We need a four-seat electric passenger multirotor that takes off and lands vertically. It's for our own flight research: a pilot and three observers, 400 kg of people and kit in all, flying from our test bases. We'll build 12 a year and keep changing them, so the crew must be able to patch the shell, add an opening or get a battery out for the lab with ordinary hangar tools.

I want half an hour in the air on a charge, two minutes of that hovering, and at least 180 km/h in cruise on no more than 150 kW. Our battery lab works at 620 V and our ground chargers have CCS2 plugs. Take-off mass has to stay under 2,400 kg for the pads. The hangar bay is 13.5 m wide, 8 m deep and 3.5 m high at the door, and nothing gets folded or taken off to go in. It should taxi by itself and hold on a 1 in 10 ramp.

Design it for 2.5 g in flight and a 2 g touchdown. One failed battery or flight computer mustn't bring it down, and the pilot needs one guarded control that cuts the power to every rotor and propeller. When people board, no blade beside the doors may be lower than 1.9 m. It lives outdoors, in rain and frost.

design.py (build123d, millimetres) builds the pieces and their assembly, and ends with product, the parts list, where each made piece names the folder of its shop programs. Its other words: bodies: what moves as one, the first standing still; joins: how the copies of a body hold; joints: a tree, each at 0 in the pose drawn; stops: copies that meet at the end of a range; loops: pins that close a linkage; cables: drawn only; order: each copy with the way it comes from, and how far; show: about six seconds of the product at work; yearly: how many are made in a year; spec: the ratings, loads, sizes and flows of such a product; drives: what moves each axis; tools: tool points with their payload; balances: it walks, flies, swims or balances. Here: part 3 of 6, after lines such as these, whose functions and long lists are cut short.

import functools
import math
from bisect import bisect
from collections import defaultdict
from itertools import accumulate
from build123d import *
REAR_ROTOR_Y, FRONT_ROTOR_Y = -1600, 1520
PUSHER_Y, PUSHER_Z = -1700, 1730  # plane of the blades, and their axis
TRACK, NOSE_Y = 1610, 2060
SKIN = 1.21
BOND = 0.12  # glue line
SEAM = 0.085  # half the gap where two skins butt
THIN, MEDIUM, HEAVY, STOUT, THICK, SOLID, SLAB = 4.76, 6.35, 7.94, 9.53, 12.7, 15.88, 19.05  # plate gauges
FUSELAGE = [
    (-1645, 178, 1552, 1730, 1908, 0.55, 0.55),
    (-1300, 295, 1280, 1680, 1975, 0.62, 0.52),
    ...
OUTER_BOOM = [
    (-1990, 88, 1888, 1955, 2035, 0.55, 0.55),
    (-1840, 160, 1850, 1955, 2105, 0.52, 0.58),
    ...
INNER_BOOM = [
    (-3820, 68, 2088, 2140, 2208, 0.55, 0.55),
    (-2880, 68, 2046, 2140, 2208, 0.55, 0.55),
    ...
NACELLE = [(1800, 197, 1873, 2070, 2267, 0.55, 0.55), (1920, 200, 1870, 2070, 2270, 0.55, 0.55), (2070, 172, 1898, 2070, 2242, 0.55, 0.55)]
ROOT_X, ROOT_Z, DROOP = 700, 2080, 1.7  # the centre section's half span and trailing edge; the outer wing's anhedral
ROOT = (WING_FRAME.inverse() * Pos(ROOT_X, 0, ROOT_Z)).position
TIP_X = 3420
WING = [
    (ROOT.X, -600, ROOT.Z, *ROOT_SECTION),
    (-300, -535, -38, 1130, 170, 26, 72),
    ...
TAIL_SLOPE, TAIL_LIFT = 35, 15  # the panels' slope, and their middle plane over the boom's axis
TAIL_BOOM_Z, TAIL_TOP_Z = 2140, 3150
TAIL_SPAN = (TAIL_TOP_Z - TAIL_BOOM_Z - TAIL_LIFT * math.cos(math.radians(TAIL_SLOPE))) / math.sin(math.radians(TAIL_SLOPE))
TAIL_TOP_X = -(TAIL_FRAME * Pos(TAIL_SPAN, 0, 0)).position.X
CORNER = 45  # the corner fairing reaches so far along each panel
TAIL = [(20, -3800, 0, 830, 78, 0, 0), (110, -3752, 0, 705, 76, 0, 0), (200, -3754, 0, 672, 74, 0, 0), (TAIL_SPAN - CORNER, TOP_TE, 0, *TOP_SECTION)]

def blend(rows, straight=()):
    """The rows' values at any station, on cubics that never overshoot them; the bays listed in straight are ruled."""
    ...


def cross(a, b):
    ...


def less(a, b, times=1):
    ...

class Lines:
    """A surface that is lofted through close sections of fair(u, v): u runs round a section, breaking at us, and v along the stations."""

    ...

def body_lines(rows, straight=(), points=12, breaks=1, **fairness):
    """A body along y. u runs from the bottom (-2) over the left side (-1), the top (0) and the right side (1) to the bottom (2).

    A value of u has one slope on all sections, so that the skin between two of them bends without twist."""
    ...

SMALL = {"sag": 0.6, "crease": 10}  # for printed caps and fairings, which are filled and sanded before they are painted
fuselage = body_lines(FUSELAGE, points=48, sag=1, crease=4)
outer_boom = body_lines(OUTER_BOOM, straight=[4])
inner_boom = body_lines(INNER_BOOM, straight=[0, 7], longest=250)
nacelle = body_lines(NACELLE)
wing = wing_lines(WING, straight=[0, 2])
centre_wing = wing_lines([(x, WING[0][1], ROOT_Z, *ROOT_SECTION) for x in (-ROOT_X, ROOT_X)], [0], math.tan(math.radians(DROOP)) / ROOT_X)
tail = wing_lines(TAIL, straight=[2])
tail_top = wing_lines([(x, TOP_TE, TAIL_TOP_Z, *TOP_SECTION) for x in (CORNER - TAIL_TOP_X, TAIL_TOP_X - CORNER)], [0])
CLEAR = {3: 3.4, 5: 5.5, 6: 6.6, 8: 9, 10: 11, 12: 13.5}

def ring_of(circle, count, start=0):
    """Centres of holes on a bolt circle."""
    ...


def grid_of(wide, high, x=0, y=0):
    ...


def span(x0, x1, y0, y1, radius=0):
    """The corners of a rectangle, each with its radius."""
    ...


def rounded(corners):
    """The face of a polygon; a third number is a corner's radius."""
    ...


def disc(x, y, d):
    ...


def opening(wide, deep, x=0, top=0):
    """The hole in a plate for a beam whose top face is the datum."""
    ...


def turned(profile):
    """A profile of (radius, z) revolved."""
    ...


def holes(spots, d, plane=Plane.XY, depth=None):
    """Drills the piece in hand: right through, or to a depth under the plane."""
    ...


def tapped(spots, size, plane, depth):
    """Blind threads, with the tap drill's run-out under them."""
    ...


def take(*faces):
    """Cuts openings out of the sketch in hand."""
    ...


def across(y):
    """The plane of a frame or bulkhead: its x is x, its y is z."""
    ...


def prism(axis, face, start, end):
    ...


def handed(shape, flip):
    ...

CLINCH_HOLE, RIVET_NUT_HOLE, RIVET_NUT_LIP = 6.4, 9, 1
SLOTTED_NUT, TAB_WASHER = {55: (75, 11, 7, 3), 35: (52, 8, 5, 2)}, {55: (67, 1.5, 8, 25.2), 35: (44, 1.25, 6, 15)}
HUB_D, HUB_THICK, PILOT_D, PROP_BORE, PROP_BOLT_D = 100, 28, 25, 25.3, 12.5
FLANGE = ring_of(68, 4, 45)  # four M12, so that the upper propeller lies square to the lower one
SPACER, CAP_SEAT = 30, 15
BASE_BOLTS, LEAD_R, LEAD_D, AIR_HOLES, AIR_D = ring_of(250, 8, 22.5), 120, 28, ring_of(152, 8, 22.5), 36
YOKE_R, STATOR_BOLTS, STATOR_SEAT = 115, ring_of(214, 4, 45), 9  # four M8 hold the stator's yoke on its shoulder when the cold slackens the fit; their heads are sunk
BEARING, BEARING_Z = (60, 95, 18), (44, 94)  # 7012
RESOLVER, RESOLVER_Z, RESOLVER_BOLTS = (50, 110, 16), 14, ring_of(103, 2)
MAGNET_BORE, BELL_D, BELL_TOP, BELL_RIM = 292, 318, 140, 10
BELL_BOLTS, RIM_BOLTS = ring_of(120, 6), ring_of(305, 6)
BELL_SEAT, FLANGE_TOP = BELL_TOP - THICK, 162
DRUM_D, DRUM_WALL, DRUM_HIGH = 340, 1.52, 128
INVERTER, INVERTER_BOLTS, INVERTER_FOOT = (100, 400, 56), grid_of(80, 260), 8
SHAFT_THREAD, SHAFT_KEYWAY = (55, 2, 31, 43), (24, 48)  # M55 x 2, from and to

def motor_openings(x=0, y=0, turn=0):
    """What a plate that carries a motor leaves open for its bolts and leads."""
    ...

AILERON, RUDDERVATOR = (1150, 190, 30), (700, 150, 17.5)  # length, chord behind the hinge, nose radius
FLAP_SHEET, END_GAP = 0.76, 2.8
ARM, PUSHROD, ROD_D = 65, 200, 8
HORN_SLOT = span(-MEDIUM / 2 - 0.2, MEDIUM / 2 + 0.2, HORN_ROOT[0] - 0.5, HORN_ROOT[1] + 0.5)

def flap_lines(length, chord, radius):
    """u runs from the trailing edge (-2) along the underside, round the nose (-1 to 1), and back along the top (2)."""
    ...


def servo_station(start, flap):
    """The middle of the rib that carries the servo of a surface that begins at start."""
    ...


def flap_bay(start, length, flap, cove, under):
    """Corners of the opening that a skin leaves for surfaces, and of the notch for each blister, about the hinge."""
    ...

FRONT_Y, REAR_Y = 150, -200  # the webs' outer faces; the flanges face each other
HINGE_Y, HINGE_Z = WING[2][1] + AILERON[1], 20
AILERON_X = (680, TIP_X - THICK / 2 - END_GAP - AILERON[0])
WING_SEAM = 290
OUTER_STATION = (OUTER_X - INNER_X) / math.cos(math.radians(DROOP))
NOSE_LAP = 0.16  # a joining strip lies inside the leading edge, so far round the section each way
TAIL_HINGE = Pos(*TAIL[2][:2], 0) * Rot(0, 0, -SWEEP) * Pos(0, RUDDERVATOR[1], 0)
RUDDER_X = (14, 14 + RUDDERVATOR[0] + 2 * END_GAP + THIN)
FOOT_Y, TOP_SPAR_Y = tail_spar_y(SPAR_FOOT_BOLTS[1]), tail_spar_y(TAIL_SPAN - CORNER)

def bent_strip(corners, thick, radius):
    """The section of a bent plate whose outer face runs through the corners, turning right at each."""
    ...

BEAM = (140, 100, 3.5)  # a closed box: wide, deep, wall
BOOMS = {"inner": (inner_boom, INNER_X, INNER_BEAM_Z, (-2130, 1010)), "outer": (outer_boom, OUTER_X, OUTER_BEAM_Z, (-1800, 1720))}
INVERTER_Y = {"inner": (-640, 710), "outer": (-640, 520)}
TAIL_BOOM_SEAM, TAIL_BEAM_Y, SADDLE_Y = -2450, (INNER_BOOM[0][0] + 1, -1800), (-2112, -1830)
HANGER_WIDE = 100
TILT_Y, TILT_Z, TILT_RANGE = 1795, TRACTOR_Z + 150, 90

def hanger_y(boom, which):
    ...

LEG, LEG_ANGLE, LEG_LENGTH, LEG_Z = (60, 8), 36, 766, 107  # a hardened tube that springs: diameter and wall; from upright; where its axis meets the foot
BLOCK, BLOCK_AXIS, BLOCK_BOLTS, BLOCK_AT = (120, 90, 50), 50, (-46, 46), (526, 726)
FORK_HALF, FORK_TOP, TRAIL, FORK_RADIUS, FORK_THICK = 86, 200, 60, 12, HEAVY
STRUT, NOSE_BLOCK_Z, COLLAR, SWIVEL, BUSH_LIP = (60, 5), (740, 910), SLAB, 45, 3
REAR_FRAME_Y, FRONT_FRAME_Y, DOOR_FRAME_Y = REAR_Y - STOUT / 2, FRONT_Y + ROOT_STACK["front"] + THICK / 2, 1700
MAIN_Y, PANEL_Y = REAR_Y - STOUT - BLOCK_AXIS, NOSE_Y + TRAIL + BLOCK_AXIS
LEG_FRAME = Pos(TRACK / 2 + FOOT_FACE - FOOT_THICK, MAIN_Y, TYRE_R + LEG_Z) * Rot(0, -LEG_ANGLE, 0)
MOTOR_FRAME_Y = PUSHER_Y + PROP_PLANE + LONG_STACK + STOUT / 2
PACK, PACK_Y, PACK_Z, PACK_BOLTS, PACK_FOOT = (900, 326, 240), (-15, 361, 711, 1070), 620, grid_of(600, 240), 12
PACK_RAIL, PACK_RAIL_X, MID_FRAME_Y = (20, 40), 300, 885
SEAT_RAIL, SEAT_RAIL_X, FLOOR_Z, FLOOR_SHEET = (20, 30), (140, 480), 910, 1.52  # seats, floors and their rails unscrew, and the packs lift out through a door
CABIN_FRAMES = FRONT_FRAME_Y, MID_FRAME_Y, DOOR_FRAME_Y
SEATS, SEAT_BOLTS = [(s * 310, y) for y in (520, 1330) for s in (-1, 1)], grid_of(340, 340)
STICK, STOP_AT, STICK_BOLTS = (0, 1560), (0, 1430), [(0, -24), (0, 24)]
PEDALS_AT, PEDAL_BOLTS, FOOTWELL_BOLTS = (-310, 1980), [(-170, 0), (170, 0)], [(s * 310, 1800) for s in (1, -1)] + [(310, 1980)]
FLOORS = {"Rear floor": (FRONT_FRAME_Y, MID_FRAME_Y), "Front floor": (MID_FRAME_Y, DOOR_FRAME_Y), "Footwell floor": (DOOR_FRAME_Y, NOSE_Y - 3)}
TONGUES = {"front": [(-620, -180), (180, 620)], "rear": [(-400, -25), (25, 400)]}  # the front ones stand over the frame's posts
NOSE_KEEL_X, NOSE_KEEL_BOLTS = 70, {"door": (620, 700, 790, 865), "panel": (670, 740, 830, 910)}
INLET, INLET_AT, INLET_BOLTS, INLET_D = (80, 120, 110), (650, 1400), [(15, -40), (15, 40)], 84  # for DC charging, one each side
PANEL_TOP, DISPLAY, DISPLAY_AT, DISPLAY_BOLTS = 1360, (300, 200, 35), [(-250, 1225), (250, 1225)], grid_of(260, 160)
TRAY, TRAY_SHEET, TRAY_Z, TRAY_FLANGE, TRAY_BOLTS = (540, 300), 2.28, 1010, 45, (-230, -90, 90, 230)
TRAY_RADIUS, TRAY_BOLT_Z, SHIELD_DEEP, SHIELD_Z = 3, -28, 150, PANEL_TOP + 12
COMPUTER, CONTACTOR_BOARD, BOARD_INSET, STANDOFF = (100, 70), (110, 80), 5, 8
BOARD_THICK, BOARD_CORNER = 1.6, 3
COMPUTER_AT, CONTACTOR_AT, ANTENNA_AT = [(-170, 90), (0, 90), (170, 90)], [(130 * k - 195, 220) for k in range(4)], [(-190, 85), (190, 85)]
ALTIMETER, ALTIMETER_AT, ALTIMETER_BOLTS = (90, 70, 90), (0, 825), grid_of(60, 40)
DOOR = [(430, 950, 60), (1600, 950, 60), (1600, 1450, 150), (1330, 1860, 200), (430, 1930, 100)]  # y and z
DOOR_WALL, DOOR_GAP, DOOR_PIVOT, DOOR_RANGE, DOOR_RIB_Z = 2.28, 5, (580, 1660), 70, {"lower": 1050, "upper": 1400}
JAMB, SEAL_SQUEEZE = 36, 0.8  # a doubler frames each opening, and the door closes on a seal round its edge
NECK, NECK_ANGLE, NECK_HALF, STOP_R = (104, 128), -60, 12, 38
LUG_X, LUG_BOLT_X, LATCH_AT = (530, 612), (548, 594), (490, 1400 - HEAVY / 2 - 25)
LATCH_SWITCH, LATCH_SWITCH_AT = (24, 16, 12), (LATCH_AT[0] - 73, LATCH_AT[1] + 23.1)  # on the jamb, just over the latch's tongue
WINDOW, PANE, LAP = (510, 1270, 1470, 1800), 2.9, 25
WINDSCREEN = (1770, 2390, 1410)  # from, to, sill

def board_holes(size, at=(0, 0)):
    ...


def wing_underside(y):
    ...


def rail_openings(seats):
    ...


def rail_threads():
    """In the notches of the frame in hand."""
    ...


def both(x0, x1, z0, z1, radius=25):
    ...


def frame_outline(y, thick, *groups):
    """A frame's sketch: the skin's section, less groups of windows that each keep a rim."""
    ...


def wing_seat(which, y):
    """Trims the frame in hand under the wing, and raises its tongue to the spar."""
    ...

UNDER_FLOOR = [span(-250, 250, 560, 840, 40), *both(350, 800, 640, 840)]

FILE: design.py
def make_front_frame():
    """The cabin hangs on its two posts, which pull 41 kN each at 3.2 g."""
    with BuildPart() as frame:
        with BuildSketch():
            add(frame_outline(FRONT_FRAME_Y, THICK, (80, [[(-800, FLOOR_Z), (800, FLOOR_Z), (800, 1650), (500, 1950, 120), (-500, 1950, 120), (-800, 1650)]]), (55, UNDER_FLOOR)))
            wing_seat("front", FRONT_FRAME_Y)
            take(*rail_openings(True))
        extrude(amount=THICK / 2, both=True)
        rail_threads()
    return frame.part


def make_mid_frame():
    """A cross beam under the floor, which halves the span of the packs' and the seats' rails."""
    keel = fuselage.inside(2, MID_FRAME_Y, SKIN + BOND)[2] + SPINE_DEEP
    with BuildPart() as frame:
        with BuildSketch():
            add(frame_outline(MID_FRAME_Y, THICK, (50, UNDER_FLOOR)))
            take(rounded(span(-900, 900, FLOOR_Z, 2500)), opening(THICK, 99, 0, keel + 0.1), *rail_openings(True))
        extrude(amount=THICK / 2, both=True)
        rail_threads()
    return frame.part


def lug_z(which):
    return DOOR_RIB_Z[which] - HEAVY / 2 - THICK / 2


def make_door_frame():
    windows = [span(-LUG_X[0], LUG_X[0], FLOOR_Z, 2000, 20), span(-45, 45, 560, 840, 25), *both(95, 250, 560, 840), *UNDER_FLOOR[1:]]
    with BuildPart() as frame:
        with BuildSketch():
            add(frame_outline(DOOR_FRAME_Y, THICK, (45, windows)))
            take(*rail_openings(True), *(disc(s * x, lug_z(k), CLEAR[6]) for x in LUG_BOLT_X for k in DOOR_RIB_Z for s in (1, -1)))
            take(*(disc(s * NOSE_KEEL_X, z, CLEAR[8]) for z in NOSE_KEEL_BOLTS["door"] for s in (1, -1)))
        extrude(amount=THICK / 2, both=True)
        rail_threads()
    return frame.part


def make_nose_keel():
    """Two of these take the nose gear's moment from the panel back to the door frame; x is forward, y up."""
    rear, top = DOOR_FRAME_Y + THICK / 2, NOSE_BLOCK_Z[1] + BLOCK[2] / 2
    with BuildPart() as keel:
        with BuildSketch():
            add(rounded([(rear, 600), (PANEL_Y, 645), (PANEL_Y, top), (NOSE_Y + 30, top, 10), (NOSE_Y, FLOOR_Z, 10), (rear, FLOOR_Z)]))
            take(rounded([(1745, 640, 20), (2075, 670, 14), (1745, 855, 14)]), rounded([(2130, 680, 14), (2130, 880, 20), (1780, 880, 8)]))
        extrude(amount=THICK / 2, both=True)
        for face, way, end in ((rear, -1, "door"), (PANEL_Y, 1, "panel")):
            tapped([(z, 0) for z in NOSE_KEEL_BOLTS[end]], 8, Plane((face, 0, 0), (0, 1, 0), (way, 0, 0)), 21)
    return keel.part


def make_panel():
    """The bulkhead that carries the nose gear, the displays and the avionics."""
    y = PANEL_Y + MEDIUM / 2
    with BuildPart() as panel:
        with BuildSketch():
            add(frame_outline(y, MEDIUM, (40, both(100, 700, 600, 940) + both(290, 700, 975, 1100) + both(160, 340, 1175, 1275) + [span(-80, 80, 1040, 1200, 25)])))
            take(rounded(span(-900, 900, PANEL_TOP, 2500)), *(disc(x, z, CLEAR[12]) for x in BLOCK_BOLTS for z in NOSE_BLOCK_Z))
            take(*(disc(s * NOSE_KEEL_X, z, CLEAR[8]) for z in NOSE_KEEL_BOLTS["panel"] for s in (1, -1)))
            take(*(disc(x + u, z + v, CLEAR[5]) for (x, z), spots in [*((at, DISPLAY_BOLTS) for at in DISPLAY_AT), (ALTIMETER_AT, ALTIMETER_BOLTS)] for u, v in spots))
            take(*(disc(x, z + TRAY_BOLT_Z, 5) for x in TRAY_BOLTS for z in (TRAY_Z, SHIELD_Z)))
        extrude(amount=MEDIUM / 2, both=True)
    return panel.part


def make_motor_frame():
    with BuildPart() as frame:
        with BuildSketch():
            add(frame_outline(MOTOR_FRAME_Y, STOUT, (30, [span(-300, 300, 1300, PUSHER_Z - 165)])))
            take(disc(0, PUSHER_Z, 190), *motor_openings(0, PUSHER_Z, 90))
        extrude(amount=STOUT / 2, both=True)
    return frame.part


COWL_Y, COWL_SEAM = FUSELAGE[0][0] + MEDIUM / 2, FUSELAGE[1][0]  # the motor's cowl laps over the tail cone up to its seam


def make_cowl_ring():
    with BuildPart() as ring:
        with BuildSketch():
            add(fuselage.section(across(COWL_Y), COWL_Y, MEDIUM, BOND / 4))
            take(disc(0, PUSHER_Z, BELL_D + 12))
        extrude(amount=MEDIUM / 2, both=True)
    return ring.part


FAIRING_WALL = 2.5
LEG_FAIRING_X, LEG_FAIRING = 350, [(-420, 30, 655, 700), (-350, 100, 565, 690), (-260, 125, 538, 660), (-170, 105, 545, 650), (-95, 30, 575, 640)]  # y, half width, bottom, widest line


@functools.cache
def make_leg_fairing():
    """A blister on the belly, with a slot in which the leg can spring."""
    room, (rear, *_), (front, *_) = LEG[0] / 2 + 6, LEG_FAIRING[0], LEG_FAIRING[-1]
    body = body_lines([(*row, 760, 0.55, 0.75) for row in LEG_FAIRING], points=8, **SMALL)
    with BuildPart() as fairing:
        add(Pos(LEG_FAIRING_X, 0, 0) * body.skin(rear, front, 1, 3, FAIRING_WALL), clean=False)
        add(fuselage.solid(rear - 20, front + 20, -BOND, 1, 2), mode=Mode.SUBTRACT, clean=False)
        add(LEG_FRAME * prism("Z", rounded(span(-room, 200, -room, room, room - 1)), 0, LEG_LENGTH), mode=Mode.SUBTRACT, clean=False)
    return fairing.part


FILLET = [(-490, 560, 70), (-367, 680, 110), (-80, 680, 110), (250, 680, 110), (395, 665, 75)]  # y, where it leaves the wing, and how far below it meets the side
FILLET_LAP, FILLET_JOINT = 15, FILLET[2][0]


@functools.cache
def fillet_lines():
    """The blend under the wing's root: u runs over a lap on the wing (0 to 1), round the corner, and over a lap on the fuselage (2 to 3)."""
    values = blend(FILLET)

    @functools.cache
    def ends(v):
        (x, drop), z = values(v), wing_underside(v)
        u0, u1 = (fuselage.find(v, 2, z - down, 0.02, 1) for down in (drop, drop + FILLET_LAP))
        side, way = Vector(fuselage.point(u0, v)), Vector(less(fuselage.point(u0 + 1e-4, v), fuselage.point(u0, v)))
        return Vector(x, v, z), side - way * (-drop / way.Z), side, u0, u1

    def point(u, v):
        start, corner, end, u0, u1 = ends(v)
        if u > 2:
            return fuselage.point(u0 + (u1 - u0) * (u - 2), v)
        return tuple(start + (FILLET_LAP * (1 - u), 0, 0) if u < 1 else start * (2 - u) ** 2 + corner * 2 * (2 - u) * (u - 1) + end * (u - 1) ** 2)

    stations = {*(row[0] for row in FILLET), *fuselage.between(FILLET[0][0], FILLET[-1][0])}
    return Lines(point, [0, *(1 + k / 8 for k in range(9)), 3], sorted(stations), 3, 0.12, 15, 50)


@functools.cache
def make_root_fillet(front):
    """Half of it; a wall closes its outer end."""
    lines, lift = fillet_lines(), BOND
    end, way = (FILLET[-1][0], -1) if front else (FILLET[0][0], 1)

    def corner(v):
        shoulder = [fuselage.inside(fuselage.find(v, 2, wing_underside(v) - 1.5 - (wing_underside(v) - lines.point(2, v)[2]) * k / 8, 0.02, 1), v, -1) for k in range(7)]
        return Wire.make_polygon([lines.inside(1 + k / 12, v, -lift - FAIRING_WALL / 2) for k in range(10)] + shoulder[::-1])

    with BuildPart() as fillet:
        add(lines.skin(*sorted((end, FILLET_JOINT - way * SEAM)), 0, 3, FAIRING_WALL, -FAIRING_WALL - lift), clean=False)
        add(Solid.make_loft([corner(end + way * at) for at in (0.5, 1.5 + FAIRING_WALL)], ruled=True), clean=False)
    return fillet.part


def with_lands(lines, lands, run=25):
    """Where two tapering skins butt on a frame, a level land is pressed into them, so that both lie on its square edge. A land runs from the frame's smaller face to its larger one."""
    rows = [(v, v) for v in lines.sections]
    for small, large in lands:
        way = math.copysign(1, large - small)
        rows = [row for row in rows if not -2 < way * (row[0] - small) < abs(large - small) + run + 2] + [(small, small), (large, small), (large + way * run,) * 2]
    at, source = zip(*sorted(rows))

    def point(u, v):
        k = min(max(bisect(at, v), 1), len(at) - 1)
        x, _, z = lines.point(u, source[k - 1] + (source[k] - source[k - 1]) * (v - at[k - 1]) / (at[k] - at[k - 1]))
        return x, v, z

    landed = Lines(point, lines.us, lines.stations, lines.points)
    landed.sections = list(at)
    return landed


hull = with_lands(fuselage, [(REAR_Y - STOUT, REAR_Y), (FRONT_FRAME_Y - THICK / 2, FRONT_FRAME_Y + THICK / 2), (DOOR_FRAME_Y + THICK / 2, DOOR_FRAME_Y - THICK / 2)])
SPINE_DEEP = 28
SPINES = {  # joining strips under the seam of the two sides: along the top (0) or the bottom (2), from, to
    "Tail cone keel": (2, MOTOR_FRAME_Y + STOUT / 2, REAR_Y - STOUT),
    "Tail cone spine": (0, MOTOR_FRAME_Y + STOUT / 2, -630),
    "Centre keel": (2, REAR_Y, FRONT_FRAME_Y - THICK / 2),
    "Cabin keel": (2, FRONT_FRAME_Y + THICK / 2, DOOR_FRAME_Y - THICK / 2),
    "Cabin spine": (0, 680, DOOR_FRAME_Y - THICK / 2),
}


def make_spine(name):
    u, y0, y1 = SPINES[name]
    edge = [hull.inside(u, y, SKIN + BOND + 0.05)[1:] for y in hull.between(y0 + 0.05, y1 - 0.05)]
    with BuildPart() as spine:
        extrude(rounded(edge + [(y, z + SPINE_DEEP * (u - 1)) for y, z in edge[::-1]]), amount=THICK / 2, both=True)
    return spine.part


RAIL_ENDS = {"pack": (REAR_Y - STOUT, DOOR_FRAME_Y + THICK / 2), "seat": (FRONT_FRAME_Y - 10, FLOORS["Footwell floor"][1] - 7)}


def make_pack_rail():
    (start, end), (wide, deep) = RAIL_ENDS["pack"], PACK_RAIL
    with BuildPart() as rail:
        extrude(Plane.ZX.offset(start) * rounded(span(-deep, 0, -wide / 2, wide / 2)), amount=end - start)
        tapped([(0, y + v) for y in PACK_Y for u, v in PACK_BOLTS if u > 0], 8, Plane.XY, 21)
    return rail.part


def floor_bolts():
    """The seats' and the footwell's, each over a rail."""
    return [(x + u, y + v) for x, y in SEATS for u, v in SEAT_BOLTS] + [(x + u, y) for x, y in (PEDALS_AT, *FOOTWELL_BOLTS) for u, _ in PEDAL_BOLTS]


def make_seat_rail():
    (start, end), (wide, deep) = RAIL_ENDS["seat"], SEAT_RAIL
    with BuildPart() as rail:
        extrude(Plane.ZX.offset(start) * rounded(span(-deep, 0, -wide / 2, wide / 2)), amount=end - start)
        holes([(0, y) for x, y in floor_bolts() if x == SEAT_RAIL_X[0]], 8)
        holes([(0, y) for y in CABIN_FRAMES], CLEAR[6])
    return rail.part


def make_floor(name):
    """It lies between two frames, and reaches to the skin."""
    y0, y1 = FLOORS[name][0] + 7, FLOORS[name][1] - 7
    right = [(flank(y0 + (y1 - y0) * k / 4, FLOOR_Z, 4)[0], y0 + (y1 - y0) * k / 4, 6 * (k in (0, 4))) for k in range(5)]
    drilled = [(*spot, CLEAR[8]) for spot in floor_bolts()] + [(x + u, y + v, size) for x, y in (STICK, STOP_AT) for u, v, size in ((0, 0, 20), *((*spot, CLEAR[6]) for spot in STICK_BOLTS))] + [(*PEDALS_AT, 20)]
    with BuildPart() as floor:
        with BuildSketch():
            add(rounded(right + [(-x, y, r) for x, y, r in right[::-1]]))
            take(*(disc(*hole) for hole in drilled if y0 < hole[1] < y1))
        extrude(amount=FLOOR_SHEET / 2, both=True)
    return floor.part


def make_seat():
    with BuildPart() as seat:
        shell = [(-200, 70, 20), (250, 100, 30), (250, 190, 35), (-130, 150, 50), (-240, 700, 60), (-235, 860, 30), (-310, 860, 30), (-325, 660, 60)]
        extrude(Plane.YZ * rounded(shell), amount=150, both=True)
        for x in (-225, 150):
            extrude(Plane.YZ.offset(x) * rounded([(-140, 72, 20), (130, 92, 20), (130, 210, 35), (-105, 185, 50), (-200, 640, 30), (-315, 640, 30), (-205, 100, 20)]), amount=75)
        for x in (-185, 155):
            extrude(Plane.YZ.offset(x) * rounded([(-190, 0), (190, 0), (190, 6), (120, 6), (90, 110), (-90, 110), (-120, 6), (-190, 6)]), amount=30)
        holes(SEAT_BOLTS, CLEAR[8], Plane.XY.offset(6), 6)
    return seat.part


def make_sidestick():
    with BuildPart() as stick:
        add(turned([(0, 0), (45, 0), (45, 200), (14, 240), (14, 270), (21, 290), (21, 368), (12, 380), (0, 380)]))
        holes([(y, x) for x, y in STICK_BOLTS], 6, Plane.YX, 15)
    return stick.part


def make_stop_button():
    """On a column between the front seats, with a collar that guards it from a knock."""
    with BuildPart() as button:
        add(turned([(0, 0), (36, 0), (36, 290), (32, 290), (32, 260), (9, 260), (9, 275), (20, 275), (20, 283), (14, 287), (0, 287)]))
        holes([(y, x) for x, y in STICK_BOLTS], 6, Plane.YX, 15)
    return button.part


def make_pedals():
    with BuildPart() as pedals:
        extrude(rounded(span(-190, 190, -40, 40, 10)), amount=6)
        for x in (-140, 50):
            extrude(Plane.YZ.offset(x) * rounded([(-35, 0), (35, 0), (65, 170, 6), (50, 175, 6)]), amount=90)
        holes(PEDAL_BOLTS, CLEAR[8])
    return pedals.part


def shelf_section(deep):
    return [(0, -TRAY_FLANGE), (0, 0), (deep, 0)]


def make_shelf(deep, spots, size):
    """z = 0 is its top; its flange hangs at y = 0."""
    with BuildPart() as shelf:
        extrude(Plane.YZ * bent_strip(shelf_section(deep), TRAY_SHEET, TRAY_RADIUS), amount=TRAY[0] / 2, both=True)
        holes([(x, TRAY_BOLT_Z) for x in TRAY_BOLTS], CLEAR[5], Plane.XZ)
        holes(spots, size)
    return shelf.part


def make_avionics_tray():
    return make_shelf(TRAY[1], [s for size, places in ((COMPUTER, COMPUTER_AT), (CONTACTOR_BOARD, CONTACTOR_AT)) for at in places for s in board_holes(size, at)], 4.2)


def make_glare_shield():
    """Shades the displays, and holds the antennas under the windscreen."""
    return make_shelf(SHIELD_DEEP, ANTENNA_AT, CLEAR[6])


def make_antenna():
    with BuildPart() as antenna:
        add(turned([(0, 0), (42, 0), (42, 12), (30, 24), (0, 24)]))
        holes([(0, 0)], 6, Plane.YX, 15)
    return antenna.part


def make_pitot():
    return turned([(0, 0), (6, 0), (6, 200), (2, 215), (0, 215)])


def make_board(size):
    with BuildPart() as board:
        extrude(rounded(span(-size[0] / 2, size[0] / 2, -size[1] / 2, size[1] / 2, BOARD_CORNER)), amount=BOARD_THICK)
        holes(board_holes(size), 3.2)
    return board.part


def flank(y, z, depth, thick=0):
    """x and y of the right side's skin, depth inside it, for a level plate."""
    return min(fuselage.inside(fuselage.find(y, 2, z + side * thick / 2, 0.05, 1.95), y, depth, (0, 0, 1))[:2] for side in (1, -1))


def about_pivot(radius, angle):
    """A point so far from the door's pivot; 0 degrees is aft, 90 outboard."""
    return DOOR_PIVOT[0] + radius * math.sin(math.radians(angle)), DOOR_PIVOT[1] - radius * math.cos(math.radians(angle))


STOP_LEAD = math.degrees(math.asin((NECK_HALF + 4.02) / STOP_R))
DOOR_STOPS = [about_pivot(STOP_R, NECK_ANGLE - STOP_LEAD), about_pivot(STOP_R, NECK_ANGLE + DOOR_RANGE + STOP_LEAD)]


def make_door_rib(which):
    """Stiffens the door and ends in the goose neck on which it swings."""
    edge = [flank(y, DOOR_RIB_Z[which], DOOR_WALL + BOND, HEAVY) for y in fuselage.between(DOOR[0][0] + 20, DOOR[1][0] - 30)]
    inner = [(x - 40, y) for x, y in (flank(y, DOOR_RIB_Z[which], DOOR_WALL) for y in range(DOOR[0][0] + 20, DOOR[1][0] - 29, 160))]
    with BuildPart() as rib:
        with BuildSketch():
            with BuildLine():
                Polyline(*edge)
                Spline(*inner[:-1])
                Line(edge[0], inner[0])
                Polyline(edge[-1], about_pivot(NECK[0], 15))
                ThreePointArc(*(about_pivot(NECK[0], a) for a in (15, -20, NECK_ANGLE)))
                Line(about_pivot(NECK[0], NECK_ANGLE), about_pivot(NECK[1], NECK_ANGLE))
                ThreePointArc(*(about_pivot(NECK[1], a) for a in (NECK_ANGLE, -30, 0)))
                Line(about_pivot(NECK[1], 0), inner[-2])
            make_face()
            with Locations(about_pivot(NECK[1] / 2 - NECK_HALF / 2, NECK_ANGLE)):
                SlotOverall(NECK[1] + NECK_HALF, 2 * NECK_HALF, rotation=NECK_ANGLE - 90)
            take(disc(*DOOR_PIVOT, 8.03))
        extrude(amount=HEAVY / 2, both=True)
    return rib.part


def make_door_lug():
    face = DOOR_FRAME_Y - THICK / 2
    with BuildPart() as lug:
        with BuildSketch():
            add(rounded([(LUG_X[0], face), (LUG_X[0], DOOR_PIVOT[1] - 20, 10), (LUG_X[1] - 22, DOOR_PIVOT[1] - 46, 10), (LUG_X[1], DOOR_PIVOT[1] - 46, 10), (LUG_X[1], face)]))
            take(disc(*DOOR_PIVOT, 6), *(disc(*s, 8) for s in DOOR_STOPS))
        extrude(amount=THICK / 2, both=True)
        tapped([(0, x) for x in LUG_BOLT_X], 6, Plane.ZX.offset(face), 15)
    return lug.part


def make_latch_case():
    """z outward from the door's inner face, x along its diagonal; two posts end the quarter turn."""
    with BuildPart() as case:
        extrude(Rot(0, 0, -45) * Pos(0, 0, -7) * rounded(span(-30, 25, -30, 25, 3)), amount=-28)
        with Locations(Rot(0, 0, -45)), Locations((-24, 16.02, -4.5), (16.02, -24, -4.5)):
            Cylinder(4, 5)
        holes([(0, 0)], 12.05)
    return case.part


def make_latch_handle():
    with BuildPart() as handle:
        add(turned([(0, -52), (18, -52), (18, -35.2), (6, -35.2), (6, -6.8), (11.5, -6.8), (11.5, -1.5), (19, -1.5), (19, 5), (0, 5)]))
        extrude(Pos(0, 0, -6.8) * rounded(span(-86, 12, -12, 12, 11.9)), amount=5)
        extrude(Pos(0, 0, -52) * rounded(span(-12, 90, -10, 10, 9)), amount=10)
        extrude(Pos(0, 0, 5) * rounded(span(-18, 18, -4, 4, 3)), amount=12)
    return handle.part


def latch_switch_x():
    """Where the switch's back lies on the glue of the right jamb."""
    return flank(*LATCH_SWITCH_AT, SKIN + 2 * BOND + DOOR_WALL, LATCH_SWITCH[1])[0]


def make_latch_switch():
    """z is inboard and y down; the latch's tongue pushes the plunger when the door is shut and latched."""
    wide, high, deep = LATCH_SWITCH
    with BuildPart() as switch:
        extrude(rounded(span(-wide / 2, wide / 2, -high / 2, high / 2, 2)), amount=deep)
        add(prism("Y", disc(3, 0, 5), high / 2 - 1, high / 2 + 3))
    return switch.part


def pane_plan(name):
    """The patch of the fuselage that a pane is cut from, its depth under the skin, and its box."""
    if name == "window":
        y0, y1, z0, z1 = WINDOW
        return (y0 - 2 * LAP, y1 + 2 * LAP, 0.3, 1), DOOR_WALL + BOND, ((0, y0 - LAP, z0 - LAP), (900, y1 + LAP, z1 + LAP))
    y0, y1, sill = WINDSCREEN
    return (y0 - 2 * LAP, y1 + 2 * LAP, -0.83, 0.83), SKIN + BOND, ((-900, y0 - LAP, sill - LAP), (900, y1 + LAP, 2200))


def make_pane(name):
    """About a point at the foot of its box, halfway along it."""
    patch_of, depth, (low, high) = pane_plan(name)
    with BuildPart() as pane:
        add(Pos(-pane_origin(name)) * fuselage.skin(*patch_of, PANE, depth), clean=False)
        add(Solid.make_box(*less(high, low), Plane(Vector(low) - pane_origin(name))), mode=Mode.INTERSECT, clean=False)
    return pane.part


def pane_origin(name):
    low, high = pane_plan(name)[2]
    return Vector(600 if name == "window" else 0, (low[1] + high[1]) / 2, low[2])


def make_door_window(flip):
    return handed(make_pane("window"), flip)


# ---------------------------------------------------------------- skins
class Skin:
    """A pressed panel: a patch of a lofted surface, the way its die is pulled, and what is cut from it.

    A cut is (axis, corners or (u, v, diameter), from, to); pierce are punched after forming, trims end on the rim, keep is an outline that bounds it.
    A doubler lies at a depth under the surface."""

    def __init__(self, lines, patch_of, pull, pierce=(), trims=(), keep=None, wall=SKIN, depth=0):
        self.lines, self.patch, self.pull, self.pierce, self.trims, self.keep, self.wall, self.depth = lines, patch_of, pull, pierce, trims, keep, wall, depth


def cutter(axis, outline, start, end):
    return prism(axis, outline if isinstance(outline, Face) else rounded(outline) if isinstance(outline, list) else disc(*outline), start, end)


def moved(corners, place):
    return [(*tuple((place * Pos(*c[:2], 0)).position)[:2], *c[2:]) for c in corners]


COVER, COVER_LAP, COVER_SEAT, LOUVRE = 2.2, 18, 2, 11  # thickness, lap on the skin, height of the screws' seats, and width of the slots


class Hatch:
    """A service opening in a skin, under a printed cover that is screwed to clinch nuts

    It is laid out about place, as seen along axis, on the patch between two values of u."""

    def __init__(self, lines, axis, us, place, size, screws, louvres=()):
        self.lines, self.axis, self.us, self.place, self.size, self.screws, self.louvres = lines, axis, us, place, size, screws, louvres
        self.along, self.seen = int(abs(lines.across(lines.stations[0])[1]) > 0.9), (1, 2) if axis == "X" else (0, 1)

    def outline(self, lap=0):
        x, y = (side / 2 + lap for side in self.size)
        return moved(span(-x, x, -y, y, 12 + lap), self.place)

    def opening(self, shift):
        """One that lies across a boom's keel is trimmed from the side."""
        corners = moved(self.outline(), shift)
        if not self.us[0] < 2 < self.us[1]:
            return self.axis, corners, -900 * (self.axis == "Z"), 3400
        (_, rear, _), (x, front, _) = corners[0], corners[2]
        edge = [self.lines.inside(self.lines.find(y, 0, x, 1, 2), y, SKIN)[1:] for y in self.lines.between(rear, front)]
        return "X", [*edge, (front, edge[-1][1] - 60), (rear, edge[0][1] - 60)], -300, 300

    def seats(self):
        """On the skin's outside, square to it."""
        for spot in moved(self.screws, self.place):
            at = dict(zip(self.seen, spot))
            v = at.pop(self.along)
            u, point = self.lines.find(v, *at.popitem(), *self.us), self.lines.point
            out = cross(less(point(u + 1e-4, v), point(u - 1e-4, v)), less(point(u, v + 0.5), point(u, v - 0.5)))
            yield Location(Plane(point(u, v), z_dir=out))


def servo_hatch(lines, hinge, start, flap):
    return Hatch(lines, "Z", (0.2, 0.9), hinge * Pos(servo_station(start, flap) - 45, PUSHROD + 32), (200, 120), grid_of(218, 90))


BOOM_LOUVRES = [span(-42, 42, y - LOUVRE / 2, y + LOUVRE / 2) for y in (way * (85 + 18 * k) for k in range(7) for way in (1, -1))]
CONE_LOUVRES = [span(y, y + 48, z - LOUVRE / 2, z + LOUVRE / 2) for y in (82, 142) for z in range(-126, 15, 20)]  # over the mouth of the radiator's duct
HATCHES = {
    **{f"{boom.title()} inverter cover": Hatch(lines, "Z", (1.3, 2.7), Pos(), (INVERTER[0] + 6, INVERTER[1] + 20), grid_of(70, INVERTER[1] + 38), BOOM_LOUVRES) for boom, (lines, *_) in BOOMS.items()},
    "Actuator cover": Hatch(inner_boom, "Z", (1.3, 2.7), Pos(0, 1170), (106, 280), grid_of(70, 298)),
    "tail cone cover": Hatch(fuselage, "X", (0.75, 1.5), Pos(-426, 1150), (400, 290), [*grid_of(360, 308), (0, 154), (0, -154)], CONE_LOUVRES),
    "wing root cover": Hatch(wing, "Z", (0.4, 0.9), Pos(ROOT.X + 275, FRONT_Y - 10), (460, 170), [*grid_of(420, 188), (0, 94), (0, -94)]),
    "Root plate cover": Hatch(centre_wing, "Z", (0.4, 0.9), Pos(0, FRONT_Y + 20), (240, 170), grid_of(200, 188)),
    **{f"{bay} aileron cover": servo_hatch(wing, Pos(0, HINGE_Y), start, AILERON) for bay, start in zip(("inner", "outer"), AILERON_X)},
    **{f"{bay} ruddervator cover": servo_hatch(tail, TAIL_HINGE, start, RUDDERVATOR) for bay, start in zip(("lower", "upper"), RUDDER_X)},
}
COVERED = {  # skin: its covers, each with its shift along y and, if it has one, along x
    "Outer boom lower skin": [("Outer inverter cover", y) for y in INVERTER_Y["outer"]],
    "Inner boom rear lower skin": [("Inner inverter cover", INVERTER_Y["inner"][0])],
    "Inner boom front lower skin": [("Inner inverter cover", INVERTER_Y["inner"][1]), ("Actuator cover", 0)],
    "tail cone skin": [("tail cone cover", 0)],
    "inner wing upper skin": [("wing root cover", 0)],
    "Centre wing upper skin": [("Root plate cover", 0, way * 520) for way in (1, -1)],
    "outer wing upper skin": [("inner aileron cover", 0), ("outer aileron cover", 0)],
    "tail upper skin": [("lower ruddervator cover", 0), ("upper ruddervator cover", 0)],
}


def hatch_cuts(name):
    """The openings in a skin, and the seats of their nuts."""
    hatches = [(HATCHES[cover], Pos(sum(x), y, 0)) for cover, y, *x in COVERED.get(name, ())]
    return [hatch.opening(shift) for hatch, shift in hatches], [shift * seat for hatch, shift in hatches for seat in hatch.seats()]


@functools.cache
def make_cover(name):
    hatch = HATCHES[name]
    rim, seats = hatch.outline(COVER_LAP), list(hatch.seats())
    reach = [corner[hatch.seen.index(hatch.along)] for corner in rim]
    with BuildPart() as cover:
        add(hatch.lines.skin(min(reach) - 2, max(reach) + 2, *hatch.us, COVER, -COVER - 0.06), clean=False)
        add(cutter(hatch.axis, rim, -900, 3400), mode=Mode.INTERSECT, clean=False)
        add([cutter(hatch.axis, moved(slot, hatch.place), -900, 3400) for slot in hatch.louvres] + [seat * turned([(0, -3), (2.75, -3), (2.75, COVER_SEAT), (5.5, COVER_SEAT), (5.5, 5), (0, 5)]) for seat in seats], mode=Mode.SUBTRACT, clean=False)
    return cover.part


@functools.cache
def make_skin(name):
    skin, (openings, nuts) = skins()[name], hatch_cuts(name)
    with BuildPart() as panel:
        add(skin.lines.skin(*skin.patch, skin.wall, skin.depth), clean=False)
        if skin.keep:
            add(cutter(*skin.keep), mode=Mode.INTERSECT, clean=False)
        if cuts := [cutter(*cut) for cut in (*skin.pierce, *skin.trims, *openings)]:
            add(cuts + [seat * turned(span(0, CLINCH_HOLE / 2, -4, 2)) for seat in nuts], mode=Mode.SUBTRACT, clean=False)
    return panel.part


DOOR_PATCH = DOOR[0][0] - JAMB - 20, DOOR[1][0] + JAMB + 20, 0.16, 1.3


@functools.cache
def make_door_seal():
    """As it lies on the edge of the jamb, before the door squeezes it."""
    with BuildPart() as seal:
        add(fuselage.skin(*DOOR_PATCH, SKIN + BOND + DOOR_WALL), clean=False)
        add(cutter("X", rounded(shrunk(DOOR, 0.03)) - rounded(shrunk(DOOR, DOOR_GAP + SEAL_SQUEEZE)), 0, 900), mode=Mode.INTERSECT, clean=False)
    return seal.part


def shrunk(corners, by):
    """An anticlockwise outline moved inward."""
    points = [Vector(*c[:2]) for c in corners]
    normals = [Vector(-w.Y, w.X) for w in ((b - a).normalized() for a, b in zip(points, points[1:] + points[:1]))]
    return [(*tuple(p + (a + b) * (by / (1 + a.dot(b))))[:2], c[2] - by) for p, c, a, b in zip(points, corners, normals[-1:] + normals, normals)]


def saddle(lines, y):
    """The cut, seen from the side, that lets a motor's pedestal through a boom's back."""
    edge = [(y + v, lines.point(lines.find(y + v, 0, x, -1, 1), y + v)[2] - 1.5) for v, x in ring_of(DRUM_D + 2, 48)[:25]]
    return "X", Face(Wire([Edge.make_spline([Vector(p) for p in edge]), *Wire.make_polygon([edge[-1], (edge[-1][0], 2400), (edge[0][0], 2400), edge[0]], close=False).edges()])), -300, 300

@functools.cache
def skins():
    upper, lower, top, bottom, side, nose = (0, 1), (-1, 0), (-1, 1), (1, 3), (0, 2), (-NOSE_LAP, NOSE_LAP)
    plan = lambda outline: ("Z", outline, -900, 3400)
    drains = lambda *ys: [plan((0, y, 10)) for y in ys]
    pylon_hole = lambda boom, x=0: span(x - HANGER_WIDE / 2 - 3, x + HANGER_WIDE / 2 + 3, hanger_y(boom, "rear") - 9, hanger_y(boom, "front") + 9, 2)
    neck = outer_boom.inside(outer_boom.find(0, 0, HANGER_WIDE / 2 + 3, 0, 1), 0, SKIN)[2]
    pylon_notch = ("X", span(hanger_y("outer", "rear") - 9, hanger_y("outer", "front") + 9, neck, 2400), -300, 300)
    ailerons = lambda under: [plan(moved(bay, Pos(0, HINGE_Y, 0))) for x in AILERON_X for bay in flap_bay(x, AILERON[0], AILERON, 20, under)]
    rudders = lambda under: [plan(moved(bay, TAIL_HINGE)) for bay in flap_bay(RUDDER_X[0], RUDDER_X[1] - RUDDER_X[0] + RUDDERVATOR[0], RUDDERVATOR, 10, under)]
    root = ("Y", (-TAIL_LIFT, 0, 2 * (INNER_BOOM[0][1] + BOND)), -4200, -2700)
    under_wing = centre_wing.curves(lambda u: less(centre_wing.point(u, 0)[1:], (0, 0.4)), -1, 0)
    (y0, z0, _), (y1, z1, _) = under_wing[0] @ 0, under_wing[-1] @ 1
    wing_notch = ("X", Face(Wire(under_wing + list(Wire.make_polygon([(y1, z1), (y1 + 1, z1), (y1 + 1, 2500), (y0 - 1, 2500), (y0 - 1, z0), (y0, z0)], close=False).edges()))), -10, 900)
    foot = [(x, FOOT_Y + y) for x, y in ((15, -37), (23, -37), (23, -67), (35, -67), (35, -37), (53, -37), (53, 112), (23, 112), (23, 37), (15, 37))]
    tongues = [span(a - 10, b + 10, y0, y1, 5) for which, y0, y1 in (("rear", REAR_Y - STOUT - 5, FRONT_Y - 50), ("front", FRONT_FRAME_Y - 12, FRONT_FRAME_Y + 12)) for a, b in TONGUES[which]]
    inner_seam, tail_end = hanger_y("inner", "rear"), TAIL_SPAN - CORNER - SEAM
    bays = {"tail": (INNER_BOOM[0][0] + BOND, TAIL_BOOM_SEAM - SEAM), "rear": (TAIL_BOOM_SEAM + SEAM, inner_seam - SEAM), "front": (inner_seam + SEAM, INNER_BOOM[-1][0]), "outer": (OUTER_BOOM[0][0] + BOND, OUTER_BOOM[-1][0] - BOND)}
    inner, outer, tip, centre = (ROOT.X + SEAM, WING_SEAM - SEAM), (WING_SEAM + SEAM, TIP_X - SEAM), (TIP_X + SEAM, WING[-1][0]), (SEAM - ROOT_X, ROOT_X - SEAM)
    top_bay, (w0, w1, sill) = (CORNER + SEAM - TAIL_TOP_X, TAIL_TOP_X - CORNER - SEAM), WINDSCREEN
    return {
        "cowl": Skin(fuselage, (FUSELAGE[0][0], COWL_SEAM, *side), "+X", depth=-SKIN - BOND / 2),
        "tail cone skin": Skin(hull, (MOTOR_FRAME_Y - 50, REAR_FRAME_Y - SEAM, *side), "+X", trims=[("Z", span(395, 530, MAIN_Y - 36, REAR_Y + 20, 15), 480, 720), wing_notch]),
        "centre skin": Skin(hull, (REAR_FRAME_Y + SEAM, FRONT_FRAME_Y - SEAM, *side), "+X", [("X", (REAR_Y + INLET[2] / 2, INLET_AT[1], INLET_D + 3), 0, 900)], [wing_notch]),
        "cabin skin": Skin(hull, (FRONT_FRAME_Y + SEAM, DOOR_FRAME_Y - SEAM, *side), "+X", [("X", DOOR, 0, 900)], [wing_notch]),
        "nose skin": Skin(hull, (DOOR_FRAME_Y + SEAM, FUSELAGE[-1][0] - BOND, *side), "+X", trims=[("Z", (0, NOSE_Y + TRAIL, STRUT[0] + 8), 480, 720), ("Z", (0, PANEL_Y + 55, 70), 480, 720),
                          ("X", [(w0, sill, 60), (w1 - 70, sill, 60), (w1, sill + 110), (w1, 2200), (w0, 2200)], -10, 900)]),
        "door": Skin(fuselage, (DOOR[0][0] - 20, DOOR[1][0] + 20, 0.2, 1.25), "+X", [("X", span(*WINDOW, 70), 0, 900), ("X", (*LATCH_AT, 40), 0, 900)], keep=("X", shrunk(DOOR, DOOR_GAP), 0, 900), wall=DOOR_WALL),
        "door jamb": Skin(fuselage, DOOR_PATCH, "+X", [("X", DOOR, 0, 900)], keep=("X", shrunk(DOOR, -JAMB), 0, 900), wall=DOOR_WALL, depth=SKIN + BOND),
        "Centre nose strip": Skin(centre_wing, (*centre, *nose), "+Y", depth=SKIN + BOND),
        "inner nose strip": Skin(wing, (*inner, *nose), "+Y", depth=SKIN + BOND),
        "outer nose strip": Skin(wing, (outer[0], TIP_X - THICK, *nose), "+Y", depth=SKIN + BOND),
        "Centre wing upper skin": Skin(centre_wing, (*centre, *upper), "+Z"),
        "Centre wing lower skin": Skin(centre_wing, (*centre, *lower), "-Z", [plan(outline) for outline in tongues]),
        "inner wing upper skin": Skin(wing, (*inner, *upper), "+Z"),
        "inner wing lower skin": Skin(wing, (*inner, *lower), "-Z", [plan(pylon_hole("inner"))]),
        "outer wing upper skin": Skin(wing, (*outer, *upper), "+Z", trims=ailerons(False)),
        "outer wing lower skin": Skin(wing, (*outer, *lower), "-Z", [plan(pylon_hole("outer", OUTER_STATION))], ailerons(True)),
        "winglet upper skin": Skin(wing, (*tip, *upper), "+Z"),
        "winglet lower skin": Skin(wing, (*tip, *lower), "-Z"),
        "tail upper skin": Skin(tail, (TAIL[0][0], tail_end, *upper), "+Z", trims=[root, *rudders(False)]),
        "tail lower skin": Skin(tail, (TAIL[0][0], tail_end, *lower), "-Z", trims=[root, *rudders(True)]),
        "Tail top skin": Skin(tail_top, (*top_bay, *upper), "+Z"),
        "Outer boom upper skin": Skin(outer_boom, (*bays["outer"], *top), "+Z", trims=[saddle(outer_boom, REAR_ROTOR_Y), saddle(outer_boom, FRONT_ROTOR_Y), pylon_notch]),
        "Outer boom lower skin": Skin(outer_boom, (*bays["outer"], *bottom), "-Z", drains(REAR_ROTOR_Y, FRONT_ROTOR_Y)),
        "Inner boom front upper skin": Skin(inner_boom, (*bays["front"], *top), "+Z", trims=[plan(pylon_hole("inner")), ("X", span(TILT_Y - 54, TILT_Y + 10, TILT_Z - 10, 2400), -300, 300)]),
        "Inner boom front lower skin": Skin(inner_boom, (*bays["front"], *bottom), "-Z"),
        "Inner boom rear upper skin": Skin(inner_boom, (*bays["rear"], *top), "+Z", trims=[saddle(inner_boom, REAR_ROTOR_Y), plan(pylon_hole("inner"))]),
        "Inner boom rear lower skin": Skin(inner_boom, (*bays["rear"], *bottom), "-Z", drains(REAR_ROTOR_Y)),
        "tail boom upper skin": Skin(inner_boom, (*bays["tail"], *top), "+Z", [plan(foot), ("X", span(FOOT_Y - 37, FOOT_Y + 37, TAIL_BOOM_Z + 26, TAIL_BOOM_Z + 43), 0, 90)]),
        "Tail boom lower skin": Skin(inner_boom, (*bays["tail"], *bottom), "-Z"),
        "Nacelle skin": Skin(nacelle, (NACELLE[0][0], NACELLE[-1][0], *top), "+Z"),
        **{f"{kind} {half} skin": Skin(flap_lines(*size), (-size[0] / 2, size[0] / 2, *us), pull, slots, wall=FLAP_SHEET)
           for kind, size in (("Aileron", AILERON), ("Ruddervator", RUDDERVATOR)) for half, us, pull, slots in (("upper", (0, 2), "+Z", []), ("lower", (-2, 0), "-Z", [plan(HORN_SLOT)]))},
    }


# ---------------------------------------------------------------- assembly: where each copy stands, and in which order it gets there
PLACES, BODIES = defaultdict(list), defaultdict(list, airframe=[])
ORDER, JOINS, JOINTS, LOOPS, STOPS, DRIVES = [], [], [], [], [], []
LENGTHS = (6, 8, 10, 12, 16, 20, 25, 30, 35, 40, 45, 50, 55, 60, 65, 70, 80, 90, 100, 110, 120, 130, 140)
NUT_HIGH, GRIPS = {12: 14.4, 20: 24}, {}  # a fitted bolt's plain shank is as long as its least grip
X, Y, Z = Vector(1, 0, 0), Vector(0, 1, 0), Vector(0, 0, 1)
OVER = Rot(0, 180, 0)
SIDES = {1: "Right", -1: "Left"}


def facing(origin, z, x=None):
    return Location(Plane(origin=origin, z_dir=z, **({"x_dir": x} if x else {})))


def rib_at(x):
    return facing((x, 0, 0), X, Y)


def frame_at(y):
    return facing((0, y, 0), -Y, X)


def spread(face, spots):
    return [face * Pos(*spot) for spot in spots]


def pattern(face, spots, z, under=False):
    """The seats of screws at a height over a face; under turns their heads down."""
    return [face * Pos(*spot, z) * (OVER if under else Pos()) for spot in spots]


def listed(vector):
    return [round(c, 5) + 0.0 for c in vector]


class Bench:
    """A group that is built aside. Its steps are written once, in its frame; mirrored gives the other side's."""

    def __init__(self, name, frame=Pos(), side=1, body="airframe", master=1):
        self.frame, self.side, self.body, self.mirrored, self.steps = frame, side, body, side != master, []
        self.name = name if name[0].isupper() else f"{SIDES[side]} {name}"

    def aside(self, name, frame=Pos(), body=None):
        return Bench(f"{self.name} {name}".strip(), self.frame * frame, self.side, body or self.body, -self.side if self.mirrored else self.side)

    def seen(self, v):
        return Vector(-v.X, v.Y, v.Z) if self.mirrored else v

    def point(self, place):
        return self.seen((self.frame * place).position)

    def way(self, v, place=Pos()):
        return (self.point(place * Pos(v)) - self.point(place)).normalized()

    def stand(self, piece, place, own="x", body=None):
        """Names a new copy. own is the piece's axis that a mirror image turns round."""
        piece = piece if piece[0].isupper() else f"{SIDES[self.side]} {piece}"
        x, z = (self.way(-v if self.mirrored and own == k else v, place) for k, v in (("x", X), ("z", Z)))
        PLACES[piece].append(facing(self.point(place), z, x))
        copy = f"{piece}-{len(PLACES[piece])}"
        if (body or self.body) != "airframe":
            BODIES[body or self.body].append(copy)
        return copy

    def step(self, copies, way, travel):
        if not self.steps:
            self.steps.append({"put": copies})
        elif isinstance(way, list):
            self.steps.append({"put": copies, "path": [listed(self.way(move) * move.length) for move in way]})
        else:
            self.steps.append({"put": copies, "from": listed(self.way(way)), "travel": round(travel)})

    def put(self, piece, places=Pos(), way=Z, travel=100, own="x", body=None, **joins):
        """Puts one copy or a list of them, and joins each to what the keywords name."""
        copies = [self.stand(piece, place, own, body) for place in (places if isinstance(places, list) else [places])]
        self.step(copies, way, travel)
        for how, others in joins.items():
            join(how, copies, others)
        return copies if isinstance(places, list) else copies[0]

    def unit(self, pieces, place, way, travel, body, own="x"):
        """A bought unit's fixed and moving part."""
        copies = [self.stand(piece, place, own, on) for piece, on in zip(pieces, (None, body))]
        self.step(copies, way, travel)
        return copies

    def fit(self, group, way, travel=0):
        ORDER.append({"group": group.name, "steps": group.steps})
        self.step([f"@{group.name}"], way, travel)

    def drive_in(self, piece, seats, travel, body=None, then=None):
        """Puts copies along their own axis; then is a further move of their way out."""
        axis = seats[0].z_axis.direction
        self.step([self.stand(piece, seat, "x", body) for seat in seats], [axis * travel, then] if then else axis, travel)

    def screws(self, size, length, seats, body=None):
        self.drive_in(f"Screw M{size}x{length}", seats, length + 1, body)

    def bolts(self, size, grip, seats, in_spar=True):
        length = next(n for n in LENGTHS if n >= grip + NUT_HIGH[size] + 1)
        name = f"{'Fitted bolt' if in_spar else 'Screw'} M{size}x{length}"
        GRIPS[name] = size, length, min(grip, GRIPS.get(name, [grip] * 3)[2])
        self.drive_in(name, seats, length + 1)
        self.drive_in(f"Lock nut M{size}", [seat * Pos(0, 0, -grip) * OVER for seat in seats], 60 if in_spar else length - grip + 1, then=Z * 150 if in_spar else None)

    def skin(self, name, way, travel, glue):
        """Bonds a skin on. If it has hatches, their nuts are pressed in first, and their covers screwed on afterwards."""
        seats = hatch_cuts(name)[1]
        if not seats:
            return self.put(name, Pos(), way, travel, glue=glue)
        panel = self.aside(name.lower())
        skin = panel.put(name, glue=glue)
        for seat in seats:
            panel.put("Clinch nut M5", seat * Pos(0, 0, -SKIN - 0.08) * OVER, seat.z_axis.direction * -1, 3, press=skin)
        self.fit(panel, way, travel)
        for cover, y, *x in COVERED[name]:
            shift = Pos(sum(x), y, 0)
            seats = [shift * seat * Pos(0, 0, COVER_SEAT) for seat in HATCHES[cover].seats()]
            self.put(cover, shift, sum((seat.z_axis.direction for seat in seats), Vector()).normalized(), 20)
            for seat in seats:
                self.drive_in("Button screw M5x8", [seat], 9)
        return skin

    def joint(self, name, place, limits=None, on=None, kind="hinge", turn=1, **words):
        """A joint along the place's z; the body that it moves has its name."""
        name, axis = f"{self.name} {name}".strip().lower(), self.way(Z, place) * (-turn if self.mirrored and kind == "hinge" else turn)
        JOINTS.append({"name": name, "type": kind, "on": on or self.body, "moves": name, "at": listed(self.point(place)), "axis": listed(axis), **({"range": list(limits)} if limits else {}), **words})
        return name

    def loop(self, a, b, place):
        LOOPS.append({"between": [a, b], "at": listed(self.point(place)), "axis": listed(self.way(Z, place))})


def join(how, these, those):
    JOINS.extend([a, b, how] for a in ([these] if isinstance(these, str) else these) for b in ([those] if isinstance(those, str) else those))


def motor(bench, name, place, hand, rating, more=0):
    """A direct-drive outrunner. Gives its group and the body of its rotor."""
    group, kind, top = bench.aside(name, place), "Cruise motor" if more else "Motor", Pos(0, 0, more)
    rotor = group.joint("", top * Pos(0, 0, BEARING_Z[1]), turn=hand)
    base = group.put(f"{kind} base")
    stator = group.put(f"{kind} stator", Pos(), Z, 110 + more, press=base)
    group.screws(8, 35, pattern(Pos(), STATOR_BOLTS, STATOR_SEAT, True))
    bearing = lambda z, way, travel: group.unit(("Motor bearing outer ring", "Motor bearing inner ring"), Pos(0, 0, z), way, travel, rotor)
    races = [bearing(BEARING_Z[0], -Z, 65)]
    group.put(f"{kind} bearing spacer", Pos(0, 0, BEARING_Z[0] + BEARING[2]), Z, 55 + more, body=rotor)
    races.append(bearing(BEARING_Z[1] + more, Z, 20))
    shaft = group.put(f"{kind} shaft", Pos(), Z, 105 + more, body=rotor, press=[inner for _, inner in races])
    join("press", base, [outer for outer, _ in races])
    group.put("Motor tab washer", Pos(0, 0, BEARING_Z[0]) * OVER, -Z, 50, body=rotor)
    group.put("Motor shaft nut", Pos(0, 0, BEARING_Z[0] - TAB_WASHER[SHAFT_THREAD[0]][1]) * OVER, -Z, 50, body=rotor)
    group.put("Resolver rotor", Pos(0, 0, RESOLVER_Z), -Z, 35, body=rotor, press=shaft)
    group.put("Resolver stator", Pos(0, 0, RESOLVER_Z), -Z, 35, press=base)
    group.screws(3, 25, pattern(Pos(), RESOLVER_BOLTS, RESOLVER_Z, True))
    bell = group.aside("bell", body=rotor)
    magnets = bell.put(f"{kind} magnet ring")
    bell.put("Rotor bell", top * Pos(0, 0, BELL_TOP - THICK / 2), Z, 10)
    bell.screws(6, 20, pattern(top, RIM_BOLTS, BELL_TOP))
    group.fit(bell, Z, 190 + more)
    group.screws(8, 25, pattern(top, BELL_BOLTS, BELL_TOP), rotor)
    DRIVES.append({"joint": rotor, "by": [stator, magnets], "rated": rating[0], "peak": rating[1], "speed": 6 * rating[2]})
    return group, rotor


LIFT_RATING, CRUISE_RATING = (360, 540, 2900), (780, 1000, 2200)  # lasting and peak N m, rpm
LIFT_HAND = {("inner", REAR_ROTOR_Y): 1, ("outer", REAR_ROTOR_Y): -1, ("outer", FRONT_ROTOR_Y): 1}  # on the right
AZIMUTH = {("inner", REAR_ROTOR_Y): {1: 117, -1: 138}, ("outer", REAR_ROTOR_Y): {1: -52, -1: 24}, ("outer", FRONT_ROTOR_Y): {1: -35, -1: 30}}
TRACTOR_AZIMUTH, PUSHER_AZIMUTH = 90, -11
ROTORS = {}


def rotor_frame(bench, place, rotor, azimuth):
    """Turns what is bolted to a rotor's flange, and the rotor with it, to where it stands."""
    turn = Location(Plane(bench.point(place), z_dir=bench.way(Z, place)))
    for copy in BODIES[rotor]:
        piece, k = copy.rsplit("-", 1)
        PLACES[piece][int(k) - 1] = turn * Rot(0, 0, azimuth) * turn.inverse() * PLACES[piece][int(k) - 1]
    return place * Rot(0, 0, -azimuth if bench.mirrored else azimuth)


def lift_unit(bench, boom, y):
    place = Pos(0, y, BOOMS[boom][2] + STOUT)
    unit, rotor = motor(bench, f"{'front' if y > 0 else 'rear'} rotor", place, LIFT_HAND[boom, y], LIFT_RATING)
    pedestal = unit.aside("pedestal")
    mount = pedestal.put("Motor mount", Pos(0, 0, -STOUT / 2))
    pedestal.put("Pedestal", Pos(), Z, 10, weld=mount)
    unit.fit(pedestal, -Z, DRUM_HIGH + 2)
    unit.screws(10, 25, pattern(Pos(), [s for s in BASE_BOLTS if abs(s[0]) > BEAM[0] / 2], -STOUT, True))
    bench.fit(unit, Z, 20)
    bench.drive_in("Screw M10x30", pattern(place, [s for s in BASE_BOLTS if abs(s[0]) < BEAM[0] / 2], -STOUT - BEAM[2], True), BEAM[1] + 30)
    ROTORS[rotor] = bench, rotor_frame(bench, place, rotor, AZIMUTH[boom, y][bench.side]), LIFT_HAND[boom, y] * bench.side


def lift_propellers(aircraft):
    """Two two-blade propellers on each shaft, square to each other."""
    for rotor, (bench, place, hand) in ROTORS.items():
        stack, name = bench.aside("", place * Pos(0, 0, FLANGE_TOP), rotor), "Anticlockwise propeller" if hand > 0 else "Clockwise propeller"
        stack.steps = aircraft.steps
        stack.put(name, Pos(0, 0, HUB_THICK / 2), Z, 60)
        stack.put("Propeller spacer", Pos(0, 0, HUB_THICK), Z, 35)
        stack.put(name, Pos(0, 0, 1.5 * HUB_THICK + SPACER) * Rot(0, 0, 90), Z, 30)
        stack.put("Crush plate", Pos(0, 0, 2 * HUB_THICK + SPACER), Z, 10)
        stack.screws(12, 120, pattern(Pos(), FLANGE, 2 * HUB_THICK + SPACER + CAP_SEAT))
